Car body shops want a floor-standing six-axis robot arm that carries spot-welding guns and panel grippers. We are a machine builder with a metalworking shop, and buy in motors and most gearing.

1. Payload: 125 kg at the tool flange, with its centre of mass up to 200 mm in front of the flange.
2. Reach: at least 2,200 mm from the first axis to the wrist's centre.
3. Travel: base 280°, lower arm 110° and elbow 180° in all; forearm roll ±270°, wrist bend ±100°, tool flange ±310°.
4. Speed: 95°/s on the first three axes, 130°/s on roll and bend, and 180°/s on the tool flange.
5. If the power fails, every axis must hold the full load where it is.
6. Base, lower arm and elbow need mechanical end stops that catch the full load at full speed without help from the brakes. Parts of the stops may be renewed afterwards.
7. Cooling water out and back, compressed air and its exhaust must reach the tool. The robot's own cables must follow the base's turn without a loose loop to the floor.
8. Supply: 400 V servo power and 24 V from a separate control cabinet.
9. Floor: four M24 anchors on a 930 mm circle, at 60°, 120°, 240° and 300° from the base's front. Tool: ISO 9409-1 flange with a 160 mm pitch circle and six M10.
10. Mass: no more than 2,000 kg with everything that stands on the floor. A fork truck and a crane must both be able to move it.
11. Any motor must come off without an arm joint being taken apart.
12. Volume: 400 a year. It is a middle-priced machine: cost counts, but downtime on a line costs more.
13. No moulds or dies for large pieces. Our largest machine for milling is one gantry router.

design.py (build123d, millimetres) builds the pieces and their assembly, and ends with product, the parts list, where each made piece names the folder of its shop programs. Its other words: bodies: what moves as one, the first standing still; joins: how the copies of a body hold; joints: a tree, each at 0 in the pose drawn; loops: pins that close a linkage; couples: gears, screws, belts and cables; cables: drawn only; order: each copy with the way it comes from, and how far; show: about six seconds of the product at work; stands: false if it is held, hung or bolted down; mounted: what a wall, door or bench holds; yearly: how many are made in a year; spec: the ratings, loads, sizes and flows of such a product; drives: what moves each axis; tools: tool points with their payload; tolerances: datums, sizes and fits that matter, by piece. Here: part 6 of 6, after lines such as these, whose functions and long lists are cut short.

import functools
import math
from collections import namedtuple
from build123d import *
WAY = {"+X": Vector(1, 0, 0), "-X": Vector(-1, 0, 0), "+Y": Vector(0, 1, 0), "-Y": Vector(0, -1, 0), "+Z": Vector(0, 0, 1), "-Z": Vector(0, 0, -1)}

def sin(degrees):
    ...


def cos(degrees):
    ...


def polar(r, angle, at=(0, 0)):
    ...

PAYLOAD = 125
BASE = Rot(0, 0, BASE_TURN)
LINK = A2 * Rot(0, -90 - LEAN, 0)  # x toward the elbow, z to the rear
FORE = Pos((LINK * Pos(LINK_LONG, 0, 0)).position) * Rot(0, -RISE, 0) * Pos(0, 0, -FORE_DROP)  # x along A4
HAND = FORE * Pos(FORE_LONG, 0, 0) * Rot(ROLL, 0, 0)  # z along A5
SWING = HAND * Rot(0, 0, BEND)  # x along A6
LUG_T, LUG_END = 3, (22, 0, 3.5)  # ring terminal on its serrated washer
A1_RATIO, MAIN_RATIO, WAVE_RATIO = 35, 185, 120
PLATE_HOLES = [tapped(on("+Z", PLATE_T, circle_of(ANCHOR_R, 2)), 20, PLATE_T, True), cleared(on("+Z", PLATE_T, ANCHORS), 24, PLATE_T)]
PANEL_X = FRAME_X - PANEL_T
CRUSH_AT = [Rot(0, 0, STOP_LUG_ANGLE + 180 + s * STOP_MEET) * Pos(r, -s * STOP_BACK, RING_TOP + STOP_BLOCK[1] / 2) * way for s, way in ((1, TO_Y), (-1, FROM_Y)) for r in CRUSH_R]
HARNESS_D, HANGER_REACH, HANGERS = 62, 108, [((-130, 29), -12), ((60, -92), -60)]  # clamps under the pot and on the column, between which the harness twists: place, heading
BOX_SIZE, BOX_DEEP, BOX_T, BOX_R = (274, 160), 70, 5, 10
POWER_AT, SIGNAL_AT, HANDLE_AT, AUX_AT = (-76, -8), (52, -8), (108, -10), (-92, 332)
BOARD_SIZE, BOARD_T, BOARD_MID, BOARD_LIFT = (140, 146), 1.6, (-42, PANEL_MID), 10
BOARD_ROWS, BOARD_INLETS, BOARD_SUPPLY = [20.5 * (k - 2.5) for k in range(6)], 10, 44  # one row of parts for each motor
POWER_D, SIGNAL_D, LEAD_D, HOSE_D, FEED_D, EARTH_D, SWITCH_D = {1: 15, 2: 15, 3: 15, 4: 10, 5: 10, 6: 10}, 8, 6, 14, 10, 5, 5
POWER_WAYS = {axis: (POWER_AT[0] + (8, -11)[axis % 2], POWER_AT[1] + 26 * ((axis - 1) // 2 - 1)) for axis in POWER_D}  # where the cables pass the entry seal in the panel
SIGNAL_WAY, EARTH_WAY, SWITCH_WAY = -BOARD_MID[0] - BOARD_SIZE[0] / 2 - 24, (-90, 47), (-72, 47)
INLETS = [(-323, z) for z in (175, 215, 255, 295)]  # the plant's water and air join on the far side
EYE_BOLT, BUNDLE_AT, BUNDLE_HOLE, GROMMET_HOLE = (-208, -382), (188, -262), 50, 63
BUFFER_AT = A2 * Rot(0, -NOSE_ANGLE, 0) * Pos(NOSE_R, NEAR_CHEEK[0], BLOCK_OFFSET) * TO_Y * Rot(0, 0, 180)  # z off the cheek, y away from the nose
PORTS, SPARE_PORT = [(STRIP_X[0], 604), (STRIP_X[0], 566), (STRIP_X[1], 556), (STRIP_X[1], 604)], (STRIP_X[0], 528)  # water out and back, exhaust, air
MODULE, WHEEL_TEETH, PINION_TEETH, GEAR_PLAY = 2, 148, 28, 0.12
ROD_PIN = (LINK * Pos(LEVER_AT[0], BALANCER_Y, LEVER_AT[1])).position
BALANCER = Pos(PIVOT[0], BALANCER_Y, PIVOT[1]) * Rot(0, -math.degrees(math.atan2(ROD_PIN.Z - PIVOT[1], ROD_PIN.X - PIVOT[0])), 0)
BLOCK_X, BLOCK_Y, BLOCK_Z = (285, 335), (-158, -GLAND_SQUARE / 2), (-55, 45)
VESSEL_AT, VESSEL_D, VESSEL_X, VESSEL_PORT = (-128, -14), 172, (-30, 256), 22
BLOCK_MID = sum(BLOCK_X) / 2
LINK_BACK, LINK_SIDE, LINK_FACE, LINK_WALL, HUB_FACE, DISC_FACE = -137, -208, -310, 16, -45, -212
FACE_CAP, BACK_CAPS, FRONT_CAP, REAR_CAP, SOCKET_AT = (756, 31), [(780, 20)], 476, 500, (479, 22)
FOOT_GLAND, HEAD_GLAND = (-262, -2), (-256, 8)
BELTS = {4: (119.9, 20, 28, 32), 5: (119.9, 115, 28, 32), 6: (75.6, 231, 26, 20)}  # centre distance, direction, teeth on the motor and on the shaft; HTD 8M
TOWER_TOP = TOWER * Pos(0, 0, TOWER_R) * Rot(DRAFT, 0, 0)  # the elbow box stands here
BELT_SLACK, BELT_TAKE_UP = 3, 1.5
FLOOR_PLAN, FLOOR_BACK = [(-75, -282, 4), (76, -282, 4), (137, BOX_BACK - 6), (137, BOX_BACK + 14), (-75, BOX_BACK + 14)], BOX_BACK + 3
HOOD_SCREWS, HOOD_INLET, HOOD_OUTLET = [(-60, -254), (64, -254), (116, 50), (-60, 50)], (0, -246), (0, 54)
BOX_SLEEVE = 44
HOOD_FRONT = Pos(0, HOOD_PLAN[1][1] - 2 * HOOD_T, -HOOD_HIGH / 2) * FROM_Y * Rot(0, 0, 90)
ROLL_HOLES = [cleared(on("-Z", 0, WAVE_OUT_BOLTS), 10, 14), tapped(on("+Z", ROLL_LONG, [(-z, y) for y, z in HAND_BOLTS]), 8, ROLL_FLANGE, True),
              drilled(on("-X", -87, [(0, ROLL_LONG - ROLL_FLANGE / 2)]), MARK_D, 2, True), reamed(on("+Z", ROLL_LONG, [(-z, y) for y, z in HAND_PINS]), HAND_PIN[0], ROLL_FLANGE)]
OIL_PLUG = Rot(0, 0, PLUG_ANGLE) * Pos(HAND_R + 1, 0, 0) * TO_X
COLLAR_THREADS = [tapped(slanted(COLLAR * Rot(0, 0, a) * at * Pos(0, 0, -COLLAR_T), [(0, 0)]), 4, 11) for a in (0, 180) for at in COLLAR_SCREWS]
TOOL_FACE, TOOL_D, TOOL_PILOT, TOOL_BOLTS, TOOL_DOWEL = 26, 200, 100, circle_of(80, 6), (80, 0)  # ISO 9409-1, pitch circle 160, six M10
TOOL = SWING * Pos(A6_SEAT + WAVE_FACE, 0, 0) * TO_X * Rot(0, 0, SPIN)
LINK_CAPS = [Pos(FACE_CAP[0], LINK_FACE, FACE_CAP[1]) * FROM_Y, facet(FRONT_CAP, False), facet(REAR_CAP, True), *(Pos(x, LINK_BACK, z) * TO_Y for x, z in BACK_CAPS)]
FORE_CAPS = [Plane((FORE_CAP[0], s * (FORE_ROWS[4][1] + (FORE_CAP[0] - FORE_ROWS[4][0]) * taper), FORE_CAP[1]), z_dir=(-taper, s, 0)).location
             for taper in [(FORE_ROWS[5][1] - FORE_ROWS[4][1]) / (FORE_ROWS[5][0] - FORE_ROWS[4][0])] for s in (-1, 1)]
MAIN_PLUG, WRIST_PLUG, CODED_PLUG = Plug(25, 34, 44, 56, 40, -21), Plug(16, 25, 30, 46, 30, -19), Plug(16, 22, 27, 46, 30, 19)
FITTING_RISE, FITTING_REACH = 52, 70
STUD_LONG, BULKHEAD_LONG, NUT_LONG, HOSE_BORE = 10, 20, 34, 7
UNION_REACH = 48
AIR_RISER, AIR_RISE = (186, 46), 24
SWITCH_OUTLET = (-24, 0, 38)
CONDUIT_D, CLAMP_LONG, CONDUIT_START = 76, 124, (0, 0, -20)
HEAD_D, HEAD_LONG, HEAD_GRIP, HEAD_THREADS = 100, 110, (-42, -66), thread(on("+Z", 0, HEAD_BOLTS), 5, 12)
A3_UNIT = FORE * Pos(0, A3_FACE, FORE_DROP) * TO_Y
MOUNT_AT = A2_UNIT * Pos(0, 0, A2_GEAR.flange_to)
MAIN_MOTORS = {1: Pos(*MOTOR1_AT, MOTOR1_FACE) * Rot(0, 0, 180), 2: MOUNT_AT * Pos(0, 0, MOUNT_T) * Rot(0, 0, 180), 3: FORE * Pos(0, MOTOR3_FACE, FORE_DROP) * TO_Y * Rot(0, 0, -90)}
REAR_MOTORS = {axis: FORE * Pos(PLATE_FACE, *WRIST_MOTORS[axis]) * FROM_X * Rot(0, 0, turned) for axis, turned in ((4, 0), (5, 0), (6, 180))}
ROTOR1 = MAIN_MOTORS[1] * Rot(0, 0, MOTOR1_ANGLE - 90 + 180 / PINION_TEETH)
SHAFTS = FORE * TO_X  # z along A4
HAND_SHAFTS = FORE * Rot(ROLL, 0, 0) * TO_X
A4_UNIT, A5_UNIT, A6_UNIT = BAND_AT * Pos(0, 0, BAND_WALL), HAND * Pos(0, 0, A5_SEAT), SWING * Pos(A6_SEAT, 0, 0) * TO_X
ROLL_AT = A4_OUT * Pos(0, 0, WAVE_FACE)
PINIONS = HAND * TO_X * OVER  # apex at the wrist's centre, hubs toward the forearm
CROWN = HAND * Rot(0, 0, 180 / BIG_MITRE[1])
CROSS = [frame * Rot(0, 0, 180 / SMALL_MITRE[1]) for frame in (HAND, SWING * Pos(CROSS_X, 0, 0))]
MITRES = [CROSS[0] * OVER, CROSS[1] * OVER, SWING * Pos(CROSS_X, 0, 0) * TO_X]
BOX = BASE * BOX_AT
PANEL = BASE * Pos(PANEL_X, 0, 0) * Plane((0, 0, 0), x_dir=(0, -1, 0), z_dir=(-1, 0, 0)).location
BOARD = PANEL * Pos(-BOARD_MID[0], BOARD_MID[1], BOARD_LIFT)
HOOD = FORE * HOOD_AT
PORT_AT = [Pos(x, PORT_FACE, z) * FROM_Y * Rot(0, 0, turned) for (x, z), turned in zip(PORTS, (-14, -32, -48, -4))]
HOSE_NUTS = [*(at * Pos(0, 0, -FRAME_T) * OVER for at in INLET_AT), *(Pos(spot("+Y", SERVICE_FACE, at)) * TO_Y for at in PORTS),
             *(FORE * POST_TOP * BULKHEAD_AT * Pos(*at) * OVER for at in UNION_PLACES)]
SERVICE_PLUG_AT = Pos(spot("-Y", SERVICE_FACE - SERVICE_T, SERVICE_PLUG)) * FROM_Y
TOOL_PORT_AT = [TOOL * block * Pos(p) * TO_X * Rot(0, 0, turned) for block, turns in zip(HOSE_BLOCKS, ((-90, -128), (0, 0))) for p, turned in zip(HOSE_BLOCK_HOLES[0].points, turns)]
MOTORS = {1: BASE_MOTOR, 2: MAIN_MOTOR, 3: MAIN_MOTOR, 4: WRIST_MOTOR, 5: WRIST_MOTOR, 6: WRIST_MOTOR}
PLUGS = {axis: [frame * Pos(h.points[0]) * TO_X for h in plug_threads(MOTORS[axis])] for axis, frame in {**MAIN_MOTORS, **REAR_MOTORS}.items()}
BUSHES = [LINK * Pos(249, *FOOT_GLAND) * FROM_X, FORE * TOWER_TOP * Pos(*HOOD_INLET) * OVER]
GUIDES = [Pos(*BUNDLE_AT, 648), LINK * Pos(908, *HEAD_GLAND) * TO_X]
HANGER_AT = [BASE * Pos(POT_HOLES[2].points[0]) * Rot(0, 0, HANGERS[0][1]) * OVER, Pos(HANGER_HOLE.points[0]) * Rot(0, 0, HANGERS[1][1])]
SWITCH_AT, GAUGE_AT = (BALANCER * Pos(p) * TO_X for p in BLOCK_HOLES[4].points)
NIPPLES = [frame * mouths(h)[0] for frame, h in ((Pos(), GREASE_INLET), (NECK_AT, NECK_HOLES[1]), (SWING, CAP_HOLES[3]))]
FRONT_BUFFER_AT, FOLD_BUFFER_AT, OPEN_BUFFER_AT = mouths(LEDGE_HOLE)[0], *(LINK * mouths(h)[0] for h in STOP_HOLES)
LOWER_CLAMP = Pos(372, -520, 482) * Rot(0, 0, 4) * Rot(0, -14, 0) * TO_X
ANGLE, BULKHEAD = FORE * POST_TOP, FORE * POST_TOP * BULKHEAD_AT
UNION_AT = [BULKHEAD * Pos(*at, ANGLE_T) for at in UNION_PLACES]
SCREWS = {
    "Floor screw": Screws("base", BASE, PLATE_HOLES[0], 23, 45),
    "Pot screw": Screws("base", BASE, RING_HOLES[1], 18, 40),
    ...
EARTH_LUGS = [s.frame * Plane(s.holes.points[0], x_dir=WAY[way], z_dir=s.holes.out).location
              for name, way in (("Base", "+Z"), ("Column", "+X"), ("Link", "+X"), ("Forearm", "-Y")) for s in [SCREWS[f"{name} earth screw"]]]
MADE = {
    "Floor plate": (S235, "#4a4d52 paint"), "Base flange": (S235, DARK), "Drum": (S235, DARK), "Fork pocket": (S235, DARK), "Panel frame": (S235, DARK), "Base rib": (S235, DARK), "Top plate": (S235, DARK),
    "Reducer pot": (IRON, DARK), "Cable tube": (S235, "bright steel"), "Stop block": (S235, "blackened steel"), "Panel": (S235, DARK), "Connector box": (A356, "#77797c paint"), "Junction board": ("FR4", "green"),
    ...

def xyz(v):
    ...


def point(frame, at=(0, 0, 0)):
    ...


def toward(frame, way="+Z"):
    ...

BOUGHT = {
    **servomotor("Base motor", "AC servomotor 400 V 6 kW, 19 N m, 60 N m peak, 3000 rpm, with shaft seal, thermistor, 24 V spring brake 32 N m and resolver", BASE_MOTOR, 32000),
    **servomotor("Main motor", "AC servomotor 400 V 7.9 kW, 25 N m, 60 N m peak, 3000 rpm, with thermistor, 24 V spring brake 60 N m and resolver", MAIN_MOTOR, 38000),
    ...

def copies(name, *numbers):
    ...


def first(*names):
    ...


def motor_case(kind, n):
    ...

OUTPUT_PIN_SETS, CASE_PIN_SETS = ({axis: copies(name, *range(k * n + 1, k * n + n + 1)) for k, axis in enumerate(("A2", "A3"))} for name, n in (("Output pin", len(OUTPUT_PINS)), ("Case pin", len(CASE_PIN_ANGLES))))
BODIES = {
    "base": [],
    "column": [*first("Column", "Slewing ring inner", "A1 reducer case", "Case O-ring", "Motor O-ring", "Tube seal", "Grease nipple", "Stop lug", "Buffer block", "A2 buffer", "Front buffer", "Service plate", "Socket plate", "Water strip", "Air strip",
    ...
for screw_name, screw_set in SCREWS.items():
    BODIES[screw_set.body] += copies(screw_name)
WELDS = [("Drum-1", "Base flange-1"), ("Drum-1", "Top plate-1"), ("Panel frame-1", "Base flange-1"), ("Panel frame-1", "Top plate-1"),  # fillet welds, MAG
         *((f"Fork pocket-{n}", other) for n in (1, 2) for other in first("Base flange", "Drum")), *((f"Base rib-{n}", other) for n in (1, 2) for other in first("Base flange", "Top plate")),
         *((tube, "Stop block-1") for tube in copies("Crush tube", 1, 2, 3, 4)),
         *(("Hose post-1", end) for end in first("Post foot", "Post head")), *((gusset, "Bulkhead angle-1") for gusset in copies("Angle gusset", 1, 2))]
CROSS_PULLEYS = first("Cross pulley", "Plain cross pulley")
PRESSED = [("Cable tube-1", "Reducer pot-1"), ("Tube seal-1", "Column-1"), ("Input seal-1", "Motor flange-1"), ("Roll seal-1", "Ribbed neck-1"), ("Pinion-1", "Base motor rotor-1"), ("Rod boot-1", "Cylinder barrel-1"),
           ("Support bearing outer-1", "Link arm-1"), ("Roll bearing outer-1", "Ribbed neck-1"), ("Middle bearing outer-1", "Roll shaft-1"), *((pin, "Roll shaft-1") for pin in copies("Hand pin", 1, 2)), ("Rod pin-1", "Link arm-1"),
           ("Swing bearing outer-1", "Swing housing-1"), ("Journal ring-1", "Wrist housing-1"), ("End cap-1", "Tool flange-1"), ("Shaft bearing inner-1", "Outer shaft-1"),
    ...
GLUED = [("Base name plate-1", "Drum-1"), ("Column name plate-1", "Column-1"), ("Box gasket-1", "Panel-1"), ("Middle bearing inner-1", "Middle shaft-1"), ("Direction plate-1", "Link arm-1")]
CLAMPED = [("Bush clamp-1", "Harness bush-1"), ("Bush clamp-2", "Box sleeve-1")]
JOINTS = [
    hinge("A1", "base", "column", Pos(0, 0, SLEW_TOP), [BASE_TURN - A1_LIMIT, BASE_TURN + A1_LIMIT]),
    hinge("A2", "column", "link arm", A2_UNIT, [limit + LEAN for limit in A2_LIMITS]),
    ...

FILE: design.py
COUPLES = [
    {"follows": "A1 wheel", "drive": "A1", "ratio": -A1_RATIO, "between": first("A1 reducer input", "A1 reducer output"), "unit": True},
    {"follows": "A1 rotor", "drive": "A1 wheel", "ratio": -WHEEL_TEETH / PINION_TEETH, "between": first("Pinion", "Centre wheel")},
    *({"follows": f"{axis} rotor", "drive": axis, "ratio": MAIN_RATIO, "between": first(f"{axis} reducer input", f"{axis} reducer output"), "unit": True} for axis in ("A2", "A3")),
    *({"follows": shaft, "drive": f"A{n + 3}", "ratio": -WAVE_RATIO, "between": [f"Wave generator-{n}", f"Wrist reducer output-{n}"], "unit": True} for n, shaft in enumerate(("outer shaft", "A5 wave", "A6 wave"), 1)),
    {"follows": "middle shaft", "drive": "A5 wave", "ratio": 1, "between": first("A5 bevel pinion", "A5 bevel wheel")},
    {"follows": "second cross shaft", "drive": "A6 wave", "ratio": 1, "between": copies("Mitre gear", 2, 3)},
    {"follows": "first cross shaft", "drive": "second cross shaft", "between": CROSS_PULLEYS, "belt": "Cheek belt-1"},
    {"follows": "inner shaft", "drive": "first cross shaft", "ratio": -1, "between": first("A6 bevel pinion", "Mitre gear")},
    {"follows": "A4 rotor", "drive": "outer shaft", "between": first("Motor pulley", "A4 pulley"), "belt": "Long belt-1"},
    {"follows": "A5 rotor", "drive": "middle shaft", "between": ["Motor pulley-2", "A5 pulley-1"], "belt": "Long belt-2"},
    {"follows": "A6 rotor", "drive": "inner shaft", "between": first("A6 motor pulley", "A6 pulley"), "belt": "Short belt-1"},
]


def drive(joint, kind, n, rated, peak, speed, also=None):
    return {"joint": joint, "by": [f"{kind} motor stator-{n}", f"{kind} motor rotor-{n}"], "rated": rated, "peak": peak, "speed": speed, "brake": True, **({"with": also} if also else {})}


# Motor torque x ratio x 0.8, or what the reducer bears if that is less. With the payload 200 beyond the flange, A3 holds 2670 N m, and A4 and A5 615.
# The controller limits every axis's acceleration by the tool's mass and centre, so that the wrist's reducers stay under their peak.
# A2 holds up to 7200 N m, of which the counterbalance, charged to 105 bar with the link arm upright, takes 4430. Its motor is left with 2900 at most, 30 degrees
# back, where the counterbalance pulls with the load. Its brake gives 11100, and holds the arm with no oil pressure.
# A4 also turns the motors of A5 and A6, and A5 that of A6; each drive names only the joint before it
DRIVES = [drive("A1", "Base", 1, 1960, 4900, 95), drive("A2", "Main", 1, 3700, 8800, 95), drive("A3", "Main", 2, 3100, 7800, 95),
          drive("A4", "Wrist", 1, 760, 1070, 130), drive("A5", "Wrist", 2, 760, 1070, 130, "A4"), drive("A6", "Wrist", 3, 510, 1070, 180, "A5")]

Station = namedtuple("Station", "body at way")


def station(body, frame, at, way):
    """A point that a cable passes, and its heading there."""
    return Station(body, (frame * Pos(at)).position, ((frame * Pos(WAY.get(way, way))).position - frame.position).normalized())


def stations(body, frame, *rows):
    return [station(body, frame, *row) for row in rows]


WORLD, FLOOR = Pos(), FORE * TOWER_TOP
# The harness: up the tube on A1, through the service box, past A2 into the link arm, past A3 into the elbow box. It is clamped under the pot, on the column, at the
# link arm's foot and under the elbow box. Its loop in the service box gives A2 the 85 that it draws, and its bow in the link arm gives A3 its 45, each through a guide bush.
RUN = [station("base", BASE, (-230, 55, 205), (1, -0.25, 0)), station("base", HANGER_AT[0], (0, 0, HANGER_REACH), "+X"), *stations("base", BASE, ((-32, 7, 224), (1, -0.22, 0.9)), ((0, 0, 298), "+Z")),
       *stations("column", WORLD, ((0, 0, 556), "+Z"), ((16, -24, 616), (0.5, -0.75, 0.9))), station("column", HANGER_AT[1], (0, 0, HANGER_REACH), "+X"),
       *stations("column", WORLD, ((88, -162, 614), (0.1, -1, -0.5)), ((90, -222, 566), (0.1, -0.65, -0.75)),
                 ((136, -256, 524), (1, -0.25, 0)), ((*BUNDLE_AT, 584), "+Z"), ((*BUNDLE_AT, 760), "+Z"), ((*BUNDLE_AT, 874), "+Z"), ((186, -264, 968), (-0.2, 0, 1))),
       *stations("link arm", LINK, ((172, FOOT_GLAND[0] - 3, -9), (1, 0.06, 0.3)), ((226, *FOOT_GLAND), "+X"), ((316, *FOOT_GLAND), "+X"), ((600, -236, 116), "+X"), ((876, *HEAD_GLAND), "+X"), ((966, *HEAD_GLAND), "+X"),
                 ((1020, -256, -3), (1, 0, -0.4)), ((1160, -258, -86), (0.75, 0, -0.66))),
       *stations("forearm", FLOOR, ((HOOD_INLET[0] + 3, -250, -92), (-0.12, 0.1, 1)), ((*HOOD_INLET, -BOX_SLEEVE), "+Z"), ((*HOOD_INLET, 16), "+Z"), ((0, -222, 58), (0, 1, 0.6)), ((0, -130, 64), (0, 1, -0.1)),
                 *(((0, y, HOOD_OUTLET[1]), "+Y") for y in (FLOOR_BACK, FLOOR_BACK + 36)))]
TIES, TIE_R = (12, 13, 14, 20, 21), 22

# Supply, from the control cabinet through the base's connectors:
# - six servo drives, 400 V three-phase: 13 A rated for A1, 17 A for A2 and A3, each 42 A peak; 5 A and 16 A for A4 to A6. Each reaches its motor from the motor
#   connector (70 A) by a shielded cable with the earth and a pair for the thermistor: 4 x 6 mm2 and a 70 A plug for A1 to A3, 4 x 1.5 mm2 and a 28 A plug for the wrist.
# - 24 V, 10 A for the brakes, 1.2 A each on A2 and A3 and 0.8 A on the others, switched by the cabinet's brake contactor: signal connector, junction board with an
#   8 A fuse and its lamp, a 2 A fuse for each brake, and one pair of each motor's signal cable. Each brake returns to an output of its own in the cabinet, and has a diode with a 33 V Zener
#   across it, so that it closes in 40 ms.
# - six resolver inputs, 7 V at 10 kHz: signal connector, junction board, and three pairs of the motor's signal cable, with its shield.
# - one 24 V input for the counterbalance's pressure switch, by a lead of its own from the signal connector; under 95 bar it stops the robot.
# - 24 V, 2 A for the tool, fused in the cabinet: from the tool connector to the service plate and to the sockets on link arm and elbow box.
# - earth, 10 mm2, from the motor connector to a screw of its own on base, column, link arm and forearm.
# The emergency stop, the gate switch and the enabling switch open the cabinet's main and brake contactors in two channels: the drives brake electrically
# while the brakes fall, and are then cut.
POWER_LAY = {1: (1.5, -22.5), 2: (-8, 21.5), 3: (11, -6.5), 4: (6, 6), 5: (-13.5, -7), 6: (-8, 2)}  # places in the bundle
SIGNAL_LAY = {1: (-3, 10), 2: (-24, -8.5), 3: (-12.5, 10.5), 4: (4, 15.5), 5: (-6.5, -13.5), 6: (15.5, 5)}
LEAD_LAY, SWITCH_LAY, FEED_LAY = [(-3, -6), (1, -11.5), (-22, 13)], (0.5, 28), [(-24.5, 4.5), (12.5, 21.5), (25, -2), (-14, -21)]


def beside(run, offset):
    """One strand of a bundle."""
    side, strand = run[0].way.cross(WAY["+Z"]), []
    for s in run:
        side = (side - s.way * side.dot(s.way)).normalized()
        strand.append(s._replace(at=s.at + side * offset[0] + s.way.cross(side) * offset[1]))
    return strand


def flowing(body, frame, *points):
    return [Station(body, (frame * Pos(p)).position, None) for p in points]


def cable(d, *parts, finish="black rubber"):
    run = [s for part in parts for s in ([part] if isinstance(part, Station) else part)]
    ways = [s.way or ((s.at - a.at).normalized() + (b.at - s.at).normalized()).normalized() for a, s, b in zip(run[:1] + run, run, run[1:] + run[-1:])]
    return {"d": d, "finish": finish, "through": [[s.body, [round(c, 1) for c in s.at], xyz(way)] for s, way in zip(run, ways)]}


def branch(axis, k):
    """From the harness to one of a motor's two plugs."""
    s = 7 - 14 * k
    way = {1: flowing("column", WORLD, (-28 + s, 26 + s, 650), (-100, 52 + s, 684), (-160, 100 + s, 682), (-164, 164 + 2.4 * s, 706)),
           2: flowing("column", WORLD, (14 + s, 44, 660), (14 + s, 56, 820), (40 + s, 110, 940 + s), (126, 300, 974 - 2.4 * s)),
           3: flowing("forearm", FORE, (126 + s, 160, 280), (66 + 2 * s, 226, 218), (-2.7 * s, 320, 166)),
           4: flowing("forearm", FORE, (104, 156 + s, 288), (0, 164 + s, 258), (-200, 120 + 2 * s, 208), (-310, 112 - 2.7 * s, 176)),
           5: flowing("forearm", FORE, (90, 140 + s, 304), (-20, 112 + s, 282), (-150, 36 + s, 240), (-316, -36 - 2 * s, 282)),
           6: flowing("forearm", FORE, (108, 166 + s, 268), (-20, 176 + s, 204), (-112, 160 + s, 100), (-112, 160 + s, -70), (-120, 110 + s, -176), (-190, 0 + 2 * s, -206 + s), (-300, -44 + 2.7 * s, -250 + 3 * s))}[axis]
    plug = (MOTORS[axis].plug, CODED_PLUG)[k]
    return [*way, station(way[-1].body, PLUGS[axis][k], (plug.reach, 0, plug.rise), "-X")]


def motor_cables(axis):
    reach, row = 5 if axis < 3 else len(RUN), BOARD_ROWS[axis - 1]
    power = stations("base", BOX, ((*POWER_WAYS[axis], -4), "-Z"), ((*POWER_WAYS[axis], -BOX_DEEP - 12), "-Z"))
    signal = [station("base", BOARD, (-BOARD_SIZE[0] / 2 + 2, row, 6), "-X"), station("base", BOX, (SIGNAL_WAY, row, -BOX_DEEP - 8), "-Z")]
    link = [station("base", BOX, (SIGNAL_AT[0], SIGNAL_AT[1] + 0.8 * row, -4), "-Z"), station("base", BOARD, (BOARD_INLETS, row, BOARD_T + 8), "-Z")]
    return [cable(POWER_D[axis], power, beside(RUN[:reach], POWER_LAY[axis]), branch(axis, 0)), cable(SIGNAL_D, signal, beside(RUN[:reach], SIGNAL_LAY[axis]), branch(axis, 1)), cable(5, link, finish="grey rubber")]


def tool_lead(k, reach, *end):
    y = AUX_AT[0] + 16 * k
    return cable(LEAD_D, stations("base", BASE, ((PANEL_X + 4, y, AUX_AT[1]), "+X"), ((-310, y + 8, 318), (1, 0.3, -0.6)), ((-276, -10 + 12 * k, 236), (0.5, 0.8, -0.6))), beside(RUN[:reach], LEAD_LAY[k])[1:], *end)


# The hose package: water out and back, air and its exhaust. Four hoses run in a corrugated conduit from the service plate to the bulkhead on the post,
# which carries the package
CONDUIT = [*stations("column", LOWER_CLAMP, (CONDUIT_START, "+Z"), ((0, 0, CLAMP_LONG / 2), "+Z")), *flowing("column", WORLD, (535, -505, 555), (595, -490, 650), (595, -470, 775), (530, -450, 900), (420, -430, 1005)),
           *flowing("link arm", WORLD, (270, -410, 1130), (110, -390, 1295), (-5, -370, 1470)), *flowing("forearm", WORLD, (-105, -355, 1675), (-171, -320, 1852), (-196, -270, 1986), (-208, -200, 2094), (-224, -106, 2198)),
           *stations("forearm", BULKHEAD, ((11, -7, -HEAD_LONG), (-0.5, 0.34, 1)), ((0, 0, HEAD_GRIP[1]), "+Z"), ((0, 0, HEAD_GRIP[0]), "+Z"))]
CONDUIT = [Station(s.body, Vector(at), Vector(way)) for s, (_, at, way) in zip(CONDUIT, cable(CONDUIT_D, CONDUIT)["through"])]
HOSE_STARTS = [[station("column", PORT_AT[0], (FITTING_REACH, 0, FITTING_RISE), "+X"), *flowing("column", WORLD, (68, -400, 566), (112, -440, 504), (160, -475, 435), (235, -515, 414))],
               [station("column", PORT_AT[1], (FITTING_REACH, 0, FITTING_RISE), "+X"), *flowing("column", WORLD, (44, -412, 496), (80, -450, 424), (150, -480, 392), (235, -500, 418))],
               [station("column", PORT_AT[2], (FITTING_REACH, 0, FITTING_RISE), "+X"), *flowing("column", WORLD, (92, -402, 490), (124, -456, 486), (206, -510, 524))],
               [station("column", PORT_AT[3], (AIR_RISER[0], AIR_RISER[1], AIR_RISE), "+Y"), *flowing("column", WORLD, (234, -376, 690), (272, -424, 660), (274, -486, 580))]]
HOSE_LAY, HOSE_UNIONS = [(11, -11), (11, 11), (-11, -11), (-11, 11)], (3, 0, 2, 1)
HOSE_LOOPS = [[(45, 112, 2301), (176, 130, 2271), (465, 160, 2252), (657, 175, 2232), (789, 180, 2190), (878, 180, 2104), (854, 176, 2012)],
              [(37, 85, 2302), (200, 110, 2246), (517, 140, 2202), (677, 150, 2185), (774, 148, 2141), (812, 132, 2068), (766, 118, 2006)],
              [(36, 105, 2272), (184, 116, 2228), (353, 105, 2194), (528, 100, 2161), (671, 105, 2105), (762, 120, 2027), (798, 150, 1943), (786, 184, 1864)],
              [(35, 78, 2274), (206, 92, 2226), (538, 122, 2225), (734, 145, 2219), (858, 160, 2173), (916, 170, 2090), (899, 178, 1989), (826, 184, 1912)]]
HOSE_FITTINGS = [station("flange", at, *end) for at, end in zip(TOOL_PORT_AT, 2 * [((FITTING_REACH, 0, FITTING_RISE), "-X")] + 2 * [((0, 0, UNION_REACH), "-Z")])]


def hose(k):
    inside = beside([station("column", LOWER_CLAMP, (0, 0, -CLAMP_LONG / 2), "+Z"), *CONDUIT[1:-1]], HOSE_LAY[k])
    return cable(HOSE_D, HOSE_STARTS[k], inside, station("forearm", HOSE_NUTS[8 + HOSE_UNIONS[k]], (0, 0, NUT_LONG), "-Z"), finish="#33353a rubber")


def tool_hose(k):
    loop = HOSE_LOOPS[k]
    return cable(HOSE_D, station("forearm", UNION_AT[HOSE_UNIONS[k]], (0, 0, UNION_REACH), "+Z"), flowing("forearm", WORLD, *loop[:4]), flowing("swing", WORLD, *loop[4:-1]), flowing("flange", WORLD, loop[-1]), HOSE_FITTINGS[k],
                 finish="#33353a rubber")


def feed(k):
    """Water or air from the base's inlet, through A1, to the back of the service plate."""
    (x, z), (u, v) = INLETS[k], PORTS[k]
    return cable(FEED_D, station("base", HOSE_NUTS[k], (0, 0, NUT_LONG), "+Z"), station("base", BASE, (x + 34, 96, z), (1, -0.3, 0)), beside(RUN[:8], FEED_LAY[k])[1:],
                 flowing("column", WORLD, ((u + 110) / 2, -212, v + 6), (u + 14, -238, v + 2)), station("column", HOSE_NUTS[4 + k], (0, 0, NUT_LONG), "-Z"), finish="blue rubber")


def earth_leads():
    to, away = ([station(body, at, LUG_END, way) for body, at in zip(("base", "column", "link arm", "forearm"), EARTH_LUGS)] for way in ("-X", "+X"))
    runs = [[station("base", BOX, (POWER_AT[0] - 14, POWER_AT[1] + 40, -4), "-Z"), *flowing("base", BASE, (-404, 98, 266), (-376, 118, 264)), to[0]],
            [away[0], *flowing("base", BASE, (-386, 116, 262), (-388, 98, 268)), station("base", BOX, (*EARTH_WAY, -BOX_DEEP), "-Z"), *RUN[:8], *flowing("column", WORLD, (78, -208, 570), (46, -194, 538)), to[1]],
            [away[1], *flowing("column", WORLD, (52, -200, 530), (92, -238, 524)), *RUN[9:18], *flowing("link arm", LINK, (770, -210, 56), (786, -178, 44), (768, -160, 40)), to[2]],
            [away[2], *flowing("link arm", LINK, (800, -200, 24)), *RUN[18:25], *flowing("forearm", FLOOR, (-22, -240, 52), (-44, -220, 28)), to[3]]]
    return [cable(EARTH_D, run, finish="#9ab52c rubber") for run in runs]


def switch_lead():
    """From the signal connector up through A1, and along the cylinder."""
    box = stations("base", BOX, ((SIGNAL_AT[0] - 6, SIGNAL_AT[1] + 38, -4), "-Z"), ((0, 56, -26), "-X"), ((*SWITCH_WAY, -BOX_DEEP + 8), "-Z"), ((*SWITCH_WAY, -BOX_DEEP - 12), "-Z"))
    return cable(SWITCH_D, box, beside(RUN[:5], SWITCH_LAY), flowing("column", WORLD, (-40, -20, 610), (-130, -14, 640), (-250, -10, 700)),
                 flowing("cylinder", BALANCER, (150, 34, -46), (220, 56, -14), (290, 58, 14), (348, 50, 42), (372, 0, 52), (374, -44, 46)), station("cylinder", SWITCH_AT, SWITCH_OUTLET, "+X"), finish="#c9a227 rubber")


def tie(s):
    ring = Plane(s.at, z_dir=s.way).location
    return cable(3, stations(s.body, ring, *(((*polar(TIE_R, a), 0), (-sin(a), cos(a), 0)) for a in range(0, 361, 60))), finish="white plastic")


CABLES = [*(c for axis in range(1, 7) for c in motor_cables(axis)),
          cable(LEAD_D, station("base", BOX, (SIGNAL_AT[0] + 6, SIGNAL_AT[1], -4), "-Z"), station("base", BOARD, (BOARD_SUPPLY, 0, BOARD_T + 10), "-Z"), finish="red rubber"),
          tool_lead(2, 8, *flowing("column", WORLD, (130, -220, 612)), station("column", SERVICE_PLUG_AT, (0, 0, -4), "+Z")),
          tool_lead(0, 17, station("link arm", LINK, (SOCKET_AT[0], LINK_FACE, SOCKET_AT[1]), "-Y")), tool_lead(1, len(RUN) - 4, station("forearm", HOOD * HOOD_FRONT, (0, 0, 0), "+Z")),
          cable(CONDUIT_D, CONDUIT, finish="#77797c plastic"), *(line(k) for line in (feed, hose, tool_hose) for k in range(4)), *earth_leads(), switch_lead(), *(tie(RUN[k]) for k in TIES)]


def put(names, frame=None, way="+Z", travel=150):
    """A step of the assembly; a name without a number is its first copy."""
    names = [n if n.startswith("@") or n.rpartition("-")[2].isdigit() else f"{n}-1" for n in ([names] if isinstance(names, str) else names)]
    return {"put": names, **({"from": toward(frame, way), "travel": travel} if frame is not None else {})}


def led(names, frame, *moves):
    return {**put(names), "path": [toward(frame, move) for move in moves]}


def squeezed(name):
    return {**put(name), "in_place": "opened"}  # rubber that is squeezed into its hole, or a ring that is spread over its shaft


def slipped(name):
    return {**put(name), "in_place": "wound"}  # an endless belt, laid slack over its pulley and tensioned later


def driven(name, travel=0):
    s = SCREWS[name]
    return put(copies(name), s.frame, s.holes.out, travel or s.long + 5)


def on_washers(name, travel):
    s = SCREWS[name]
    return [put([copy.replace("screw", "washer") for copy in copies(name)], s.frame, s.holes.out, travel), driven(name, travel)]


def group(name, *steps):
    return {"group": name, "steps": list(steps)}


def rings(name, n=1):
    return [f"{name} inner-{n}", f"{name} outer-{n}"]


def motor(kind, n):
    return [*motor_case(kind, n), f"{kind} motor rotor-{n}"]


def wave_unit(n):
    return [f"Wrist reducer case-{n}", f"Wrist reducer output-{n}", f"Wave generator-{n}"]


def reducer(axis):
    return [f"{axis} reducer {part}" for part in ("case", "output", "input")]


def cross_shaft(n):
    at = CROSS[n - 1]
    return group(f"cross shaft {n}", put(f"Cross shaft-{n}"), put(rings("Cross bearing", 2 * n - 1), at, "-Z", 40), put(rings("Cross bearing", 2 * n), at, "+Z", 50), put([f"Pulley key-{n}", f"Mitre gear key-{n}"], at, "+X", 20))


def wrist_motor(n, wheel):
    """It goes in nearer the shafts, and is then levered out against its belt."""
    at, slack = REAR_MOTORS[n + 3], polar(-BELT_SLACK, BELTS[n + 3][1])
    return [group(f"A{n + 3} motor", put(motor("Wrist", n)), put(f"Wrist motor key-{n}", at, "+X", 80), put(wheel, at, "-Z", 90), put(f"Set screw-{n}", at, "+Y", 30)),
            led(f"@A{n + 3} motor", FORE, (0, *slack), (-130, 0, 0)), driven(f"A{n + 3} motor screw", 190)]


def main_motor(axis):
    """With the reducer's input gear on its shaft."""
    at = MAIN_MOTORS[axis]
    return [group(f"A{axis} motor", put(motor("Main", axis - 1)), put(f"Main motor key-{axis}", at, "+X", 110), put(f"A{axis} reducer input", at, "-Z", 70)), put(f"@A{axis} motor", at, "+Z", 400), driven(f"A{axis} motor screw", 360)]


ORDER = [
    group("weldment", put("Base flange"), put(copies("Fork pocket", 1, 2), BASE), put("Drum", BASE), put("Panel frame", BASE, "+Z", 380), put("Base rib-1", BASE, "+Y"), put("Base rib-2", BASE, "-Y"), put("Top plate", BASE)),
    group("stop", put("Stop block"), *(put(f"{part}-{n}", BASE * at, "+Z", 30) for part in ("Crush tube", "A1 buffer") for n, at in enumerate(CRUSH_AT, 1)), put("Stop pin-1", BASE, "-Z", 30)),
    group("pot", put("Reducer pot"), put("Cable tube", BASE), put("Tube bush-1", BASE, "-Z", 20), put("Harness clamp-1", BASE, "-Z", 20), put("Fitting shim", BASE, "+Z", 220)),
    group("base", put("@weldment"), put("@pot", BASE, "+Z", 280), driven("Pot screw"), put("@stop", BASE), driven("Stop block screw"), put("Base name plate", WORLD, "-Y", 200)),
    group("A1 gear", put(reducer("A1")), squeezed("Case O-ring"), put("Centre wheel", WORLD), driven("Wheel screw"), put("Wheel seal", WORLD, "+Z", 30)), group("lug", put("Stop lug"), put("Stop pin-2", WORLD, "+Z", 30)),
    group("turntable", put("Column"), put(rings("Slewing ring"), WORLD, "-Z"), driven("Inner ring screw", 150), put("@A1 gear", WORLD, "-Z", 200), driven("A1 case screw", 150), put("@lug", WORLD, "-Z"), driven("Stop lug screw")),
    group("pedestal", put("@base"), put("@turntable", WORLD, "+Z", 250), driven("Outer ring screw", 420), driven("A1 output screw")),
    put("Floor plate"), put("@pedestal", WORLD, "+Z", 200),
    *(led(f"Floor {part}-{n}", BASE, (0, 0, 60), (0, p.Y / 2, 0)) for part in ("washer", "screw") for n, p in enumerate(PLATE_HOLES[0].points, 1)), put("Tube seal", WORLD), put("Tube bush-2", WORLD),
    put([*copies("Eye bolt", 1, 2, 3), "Harness clamp-2", "Grease nipple-1", "Screw plug-4", "Motor O-ring-1"], WORLD, "+Z", 40), put("Front buffer", FRONT_BUFFER_AT, "+Z", 20),
    group("A1 motor", put(motor("Base", 1)), put("Main motor key", ROTOR1, "+X", 130), put("Pinion", ROTOR1, "-Z", 70), put("Short set screw-1", ROTOR1, "+Y", 20)), led("@A1 motor", WORLD, (0, 0, 90), (0, 420, 0)), driven("A1 motor screw", 320),
    group("cylinder", put(["Cylinder barrel", "Piston rod"]), squeezed("Rod boot")),
    group("link arm", put("Link arm"), put(rings("Support bearing"), LINK, "-Y", 200), put("Clamp ring", LINK, "-Y", 200), driven("Clamp ring screw"),
          put("Thrust ring", LINK, "+Y", 20), put("@cylinder", LINK, "+Y"), put("Rod pin", LINK, "-Y", 200), put("Circlip", LINK, "+Y", 60),
          put("Fold buffer", FOLD_BUFFER_AT, "+Z", 20), put("Open buffer", OPEN_BUFFER_AT, "+Z", 20), put("Guide bush-2", GUIDES[1], "+Z", 90)),
    put("@link arm", WORLD, "+Z", 600), put("Balancer pin-1", WORLD, "-Y"), driven("Rear pin screw"),
    put(reducer("A2")[:2], WORLD, "+Y", 500), *on_washers("A2 output screw", 400), put(OUTPUT_PIN_SETS["A2"], WORLD, "-Y", 400), put(CASE_PIN_SETS["A2"], WORLD, "+Y", 60),
    put("Trunnion", WORLD, "-Y", 400), driven("Pinch screw"), driven("Trunnion screw"),
    group("motor flange", put("Motor flange"), put("Input seal", MOUNT_AT, "+Z", 40), put("Flange O-ring", MOUNT_AT, "-Z", 20)), put("@motor flange", MOUNT_AT, "+Z", 400), driven("A2 case screw"), *main_motor(2),
    group("buffer", put("Buffer block"), put("A2 buffer", BUFFER_AT, "-Y", 30), put("Stop pin-3", BUFFER_AT, "-Z", 30)), led("@buffer", BUFFER_AT, (0, 0, 20), (0, 200, 0)), *on_washers("Buffer block screw", 70),
    group("accumulator", put("End block"), put("Accumulator", BALANCER, "-X", 30), put("Fill valve", BALANCER, "-Y", 30), put("Drain valve", BALANCER, "-Z", 30), put("Port O-ring", BALANCER, "+Y", 20)),
    put("@accumulator", BALANCER, "-Y", 400), driven("End block screw"), led(["Pressure switch", "Pressure gauge"], BALANCER, (12, 0, 0), (0, 0, -126), (-480, 0, 0)),
    put("Guard", BALANCER, "-Y", 400), driven("Guard screw"), put("Bleed valve", BALANCER, "+Z", 30),
    group("A3 gear", put(reducer("A3")[:2]), put("Elbow seal", A3_UNIT, "+Z", 20)),
    group("forearm", put("Forearm"), put("@A3 gear", FORE, "-Y", 280), driven("A3 case screw"), put(CASE_PIN_SETS["A3"], FORE, "-Y", 80), put(copies("Mark dowel", 1, 2), FORE, "-Y", 60),
          put(copies("Zero mark", 1, 2), FORE, "-Y", 60), driven("Front mark screw"), driven("Rear mark screw"), put(copies("Plate dowel", 1, 2), FORE, "-X", 30)),
    put("@forearm", FORE, "+Y", 600), *on_washers("A3 output screw", 100), put(OUTPUT_PIN_SETS["A3"], LINK, "-Y", 100), put("Disc cover", LINK, "-Y"), driven("Disc screw"),
    group("outer shaft", put("Outer shaft"), put("Needle bearing", SHAFTS, "-Z", 30), put("Needle seal", SHAFTS, "-Z", 30), put("Broad key-2", SHAFTS, "+X", 30)), group("A4 gear", put(wave_unit(1)), squeezed("Reducer O-ring-1")),
    group("roll gear", put("Roll housing"), put("@A4 gear", SHAFTS, "+Z", 100), driven("A4 case screw", 80), put("@outer shaft", SHAFTS, "-Z", 80)), put("@roll gear", SHAFTS, "+Z", 900), *main_motor(3),
    group("neck", put("Ribbed neck"), put(rings("Roll bearing"), SHAFTS, "+Z", 50), put("Roll seal", SHAFTS, "+Z", 30), put("Grease nipple-2", NIPPLES[1], "+Z", 20)), put("@neck", SHAFTS, "+Z", 60), driven("Neck screw", 260),
    group("roll shaft", put("Roll shaft"), put(rings("Middle bearing"), SHAFTS, "-Z", 20), put(copies("Hand pin", 1, 2), SHAFTS, "+Z", 40)), put("@roll shaft", SHAFTS, "+Z", 200), driven("A4 output screw", 200),
    group("middle shaft", put("Middle shaft"), put("Coupling key", HAND_SHAFTS, "+X", 30)), put("@middle shaft", SHAFTS, "+Z", 1300),
    group("inner shaft", put("Inner shaft"), put("Bush spacer-1", SHAFTS, "-Z", 360), *(put(part, SHAFTS, "+Z", 1020) for n in (1, 2, 3) for part in (f"Shaft bush-{n}", f"Bush spacer-{n + 1}"))),
    put("@inner shaft", SHAFTS, "+Z", 1400),
    cross_shaft(1), cross_shaft(2), *(group(f"mitre gear {n}", put(f"Mitre gear-{n}"), put(f"Short set screw-{n + 1}", at, "+Y", 20)) for n, at in enumerate(MITRES, 1)),
    group("A6 pinion", put("A6 bevel pinion"), put(rings("Small bearing", 3), PINIONS, "+Z", 30), put(rings("Small bearing", 2), PINIONS, "+Z", 30)),
    group("pinions", put("A5 bevel pinion"), put("Pinion seal", PINIONS, "-Z", 50), put("@A6 pinion", PINIONS, "-Z", 50)),
    group("cartridge", put("Pinion sleeve"), squeezed("Sleeve O-ring"), put(rings("Shaft bearing", 2), PINIONS, "+Z", 120), put("Sleeve seal", PINIONS, "+Z", 110), put(rings("Shaft bearing", 3), PINIONS, "-Z", 30),
          put("@pinions", PINIONS, "-Z", 120)),
    group("A5 bevel", put("A5 bevel wheel"), put("Broad key-3", CROWN, "+X", 30)), group("A5 gear", put(wave_unit(2)), squeezed("Reducer O-ring-2"), put("@A5 bevel", HAND, "-Z", 50)),
    group("input hub", put("Input hub"), put(["Broad key-4", "Mitre gear key-3"], A6_UNIT, "+X", 30), put("@mitre gear 3", A6_UNIT, "-Z", 40)),
    group("A6 gear", put(wave_unit(3)), squeezed("Reducer O-ring-3"), put("@input hub", A6_UNIT, "-Z", 50)),
    group("swing", put("Swing housing"), put(rings("Swing bearing"), SWING, "+Z", 160), put("Cross seal-2", SWING, "-Z", 90), put("@cross shaft 2", SWING, "-Z", 120), put("Bearing keeper-2", SWING, "-Z", 50),
          driven("Swing keeper screw", 60), led("@mitre gear 2", SWING, (0, 0, 30), (90, 0, 0)), put("@A6 gear", A6_UNIT, "+Z", 60), driven("A6 case screw", 70), put("Screw plug-5", SWING, "+Y", 60)),
    group("hand", put("Wrist housing"), put("Journal ring", HAND, "-Z", 30), put("Cross seal-1", HAND, "-Z", 50), put("@cross shaft 1", HAND, "-Z", 80), put("Bearing keeper-1", HAND, "-Z", 50), driven("Hand keeper screw", 60),
          put("@mitre gear 1", HAND, "+Z", 120), put("@cartridge", HAND, "-X", 200), put("@A5 gear", HAND, "+Z", 50), driven("A5 case screw", 70), put("Screw plug-2", HAND * OIL_PLUG, "+Z", 50)),
    put("@hand", SHAFTS, "+Z", 200), *(led(screw, ROLL_AT, (0, 0, 24), (0, 3 * p.Y, 0)) for screw, p in zip(copies("Hand screw"), ROLL_HOLES[1].points)),
    *(put(f"Neck collar-{n}", HAND, way, 100) for n, way in ((1, "+Y"), (2, "-Y"))), *(put(f"Collar screw-{n}", HAND, h.out, 20) for n, h in enumerate(COLLAR_THREADS, 1)),
    put("@swing", SWING, "-Z", 220), put("Output O-ring-1", SWING, "+Z", 20), put("Swing cap", SWING, "+Z", 80), driven("A5 output screw"), driven("Cap screw"), put(copies("Cap pin", 1, 2), SWING, "+Z", 90), put("Grease nipple-3", SWING, "+Z", 20),
    *(group(f"cross pulley {n}", put(CROSS_PULLEYS[n - 1]), put(f"Set screw-{n + 6}", at, "+Y", 30)) for n, at in enumerate(CROSS, 1)), *(put(f"@cross pulley {n}", SWING, "-Z", 50) for n in (1, 2)),
    slipped("Cheek belt"), put(["Idler hub", "Idler roller"], SWING, "-Z", 50), driven("Idler screw"), put("Belt cover", SWING, "-Z", 40), driven("Belt cover screw"),
    group("tool flange", put("Tool flange"), put("End cap", TOOL, "+Z", 30), put("Output O-ring-2", TOOL, "-Z", 20)), put("@tool flange", TOOL, "+Z", 40), driven("A6 output screw", 60), put("Dowel-1", TOOL, "+Z", 30),
    group("water block", put("Hose block-1"), *(put(f"Hose fitting-{n}", TOOL_PORT_AT[0], "+Z", 30) for n in (1, 2))), group("air block", put("Hose block-2"), put(copies("Hose stud", 1, 2), TOOL_PORT_AT[2], "+Z", 30)),
    group("tool plate", put("Tool plate"), put("@water block", TOOL, "-Z", 30), put("@air block", TOOL, "-Z", 30), driven("Hose block screw")), put("@tool plate", TOOL, "+Z", 150), driven("Tool plate screw"),
    put(rings("Shaft bearing"), SHAFTS, "-Z", 130), led("Broad key-1", SHAFTS, (12, 0, 0), (0, 0, -110)), put("A4 pulley", SHAFTS, "-Z", 110),
    led("Middle shaft key-1", HAND_SHAFTS, (12, 0, 0), (0, 0, -80)), put("A5 pulley", SHAFTS, "-Z", 80), put("A6 pulley", SHAFTS, "-Z", 60),
    put(copies("Set screw", 4, 5, 6), SHAFTS, "+Y", 200), slipped("Long belt-1"), slipped("Long belt-2"), slipped("Short belt"),
    group("motor plate", put("Motor plate"), put(rings("Small bearing"), SHAFTS, "+Z", 20)), put("@motor plate", SHAFTS, "-Z", 40), driven("Motor plate screw"),
    *wrist_motor(1, "Motor pulley-1"), *wrist_motor(2, "Motor pulley-2"), *wrist_motor(3, "A6 motor pulley-1"), put("Case cover", FORE, "+Y", 40), driven("Case cover screw"),
    *(put([f"Main motor plug-{axis}" if axis in MAIN_MOTORS else f"Motor plug-{axis - 3}", f"Signal plug-{axis}"], at, "+Z", 40) for axis, (at, _) in PLUGS.items()),
    group("box floor", put("Elbow box floor"), put("Box sleeve-1", BUSHES[1], "+Z", 40), squeezed("Box grommet"), put("Earth lug-4", HOOD), driven("Forearm earth screw")),
    put("@box floor", FORE * TOWER_TOP, "+Z", 60), driven("Box floor screw"), led("Harness bush-1", BUSHES[0], (0, 0, 40), (0, -150, 0)),
    *(put(f"Bush clamp-{n}", at, "+Z", 20 * n) for n, at in enumerate(BUSHES, 1)),
    group("hood", put("Elbow box hood"), put("Tool socket-2", HOOD * HOOD_FRONT, "+Z", 30), driven("Box socket screw"), *(led(nut, HOOD, (0, 20, 0), (0, 0, -130)) for nut in copies("Socket nut", 1, 2, 3, 4))),
    put(copies("Hood spacer", 1, 2, 3, 4), HOOD), put("@hood", HOOD, "+Z", 130), driven("Hood screw"), put("Tool socket-1", LINK, "-Y", 60), driven("Socket screw"), put("Earth lug-3", LINK, "-Y", 200), driven("Link earth screw", 200),
    *(put(f"Link arm cap-{n}", LINK * at, "+Z", 40) for n, at in enumerate(LINK_CAPS, 1)), *(put(f"Forearm cap-{n}", FORE * at, "+Z", 40) for n, at in enumerate(FORE_CAPS, 1)),
    put(["Column name plate", "Direction plate"], WORLD, "-Y", 300), put("Earth lug-2", WORLD, "-Y", 200), driven("Column earth screw", 200), put("Guide bush-1", WORLD, "+Z", 60),
    put("Socket plate", WORLD, "-Y"), driven("Socket plate screw"), put("Cable bracket", WORLD, "-Y"), driven("Bracket screw"), put("Tool connector-2", WORLD, "-Y"), driven("Service connector screw"),
    group("service plate", put("Service plate"), put(["Water strip", "Air strip"], WORLD, "-Y"), put(["Screw plug-1", "Air valve"], WORLD, "-Y"),
          put(copies("Bulkhead elbow", 2, 3), WORLD, "-Y"), put("Bulkhead elbow-1", WORLD, "-Y"), put(copies("Hose nut", 5, 6, 7, 8), WORLD, "+Y")),
    put("@service plate", WORLD, "-Y"), driven("Service plate screw"), put(["Hose saddle", "Saddle latch"], WORLD, "-Y"), driven("Saddle screw"),
    group("post", put("Post foot"), put("Hose post", FORE), put("Post head", FORE)), put("@post", FORE), driven("Post screw"),
    group("bulkhead", put("Bulkhead angle"), put(copies("Angle gusset", 1, 2), ANGLE, "-X", 40), put(copies("Hose union", 1, 2, 3, 4), BULKHEAD, "+Z", 30), put(copies("Hose nut", 9, 10, 11, 12), BULKHEAD, "-Z", 30)),
    put("@bulkhead", ANGLE), driven("Angle screw"), put("Conduit head", BULKHEAD, "-Z", 150), driven("Conduit head screw"),
    put("Conduit clamp", WORLD, "-Y"), put(copies("Bulkhead union", 1, 2, 3, 4), BASE, "+Y"), led(copies("Hose nut", 1, 2, 3, 4), BASE, (0, -14, 0), (-10, 0, 0), (0, -50, 0), (-120, 0, 0)),
    group("panel", put("Panel"), squeezed("Entry seal"), put("Box gasket", PANEL, "+Z", 20)), put("@panel", PANEL), driven("Panel screw"),
    put(["Tool connector", "Screw plug-3"], PANEL), driven("Tool connector screw"), put(copies("Board spacer", 1, 2, 3, 4, 5), PANEL), put("Junction board", PANEL), driven("Board screw"),
    group("connector box", put("Connector box"), put("Box handle", BOX, "+Z", 30), driven("Handle screw", 90), put(["Motor connector", "Signal connector"], BOX, "+Z", 30), driven("Connector screw"),
          put(copies("Connector nut", *range(1, 9)), BOX, "-Z", 80)),
    put("Earth lug-1", PANEL), driven("Base earth screw"), put(copies("Box spacer", 1, 2, 3, 4), PANEL), put("@connector box", BOX), driven("Box screw"),
]

product = {
    "name": "Six-axis industrial robot",
    "yearly": 400,
    "pieces": {**{name: {"folder": name.lower().replace(" ", "_"), "material": material, "finish": finish} for name, (material, finish) in MADE.items()}, **BOUGHT},
    "bodies": BODIES,
    "joins": [[a, b, kind] for kind, pairs in (("weld", WELDS), ("press", PRESSED), ("glue", GLUED), ("clamp", CLAMPED)) for a, b in pairs],
    "joints": JOINTS,
    "loops": [{"between": ["piston", "link arm"], "at": xyz(ROD_PIN), "axis": [0, 1, 0]}],
    "couples": COUPLES,
    "drives": DRIVES,
    "tools": [{"on": "Tool flange-1", "at": point(TOOL, (0, 0, TOOL_FACE)), "payload_kg": PAYLOAD}],
    "cables": CABLES,
    "order": ORDER,
    "show": [{"move": {"A1": 25, "A2": 54, "A3": 25, "A5": -60}, "seconds": 1.5}, {"move": {"A1": 60, "A2": 80, "A3": 35, "A4": -80, "A5": -20, "A6": 90}, "seconds": 1.5},
             {"move": {"A1": -25, "A2": 70, "A3": 45, "A4": -40, "A5": -110, "A6": -90}, "seconds": 1.5}, {"move": {"A1": 0, "A2": 0, "A3": 0, "A4": 0, "A5": 0, "A6": 0}, "seconds": 1.5}],
    "tolerances": {"together": [["Swing housing", "Swing cap"]]},
    "stands": False,
    "mounted": ["Floor plate-1"],
    "spec": {"grams": 1644000, "volts": 400, "mates": [["Tool flange-1", "PCD 160"]],  # an estimate: 1500 kg, and 144 kg of floor plate
             "flows": [{"of": "oil", "bar": 120, "in": point(BALANCER, (BLOCK_X[0] + 5, *VESSEL_AT)), "out": point(BALANCER, (BLOCK_MID, -30, VESSEL_AT[1])), "bore": 6}]},
}
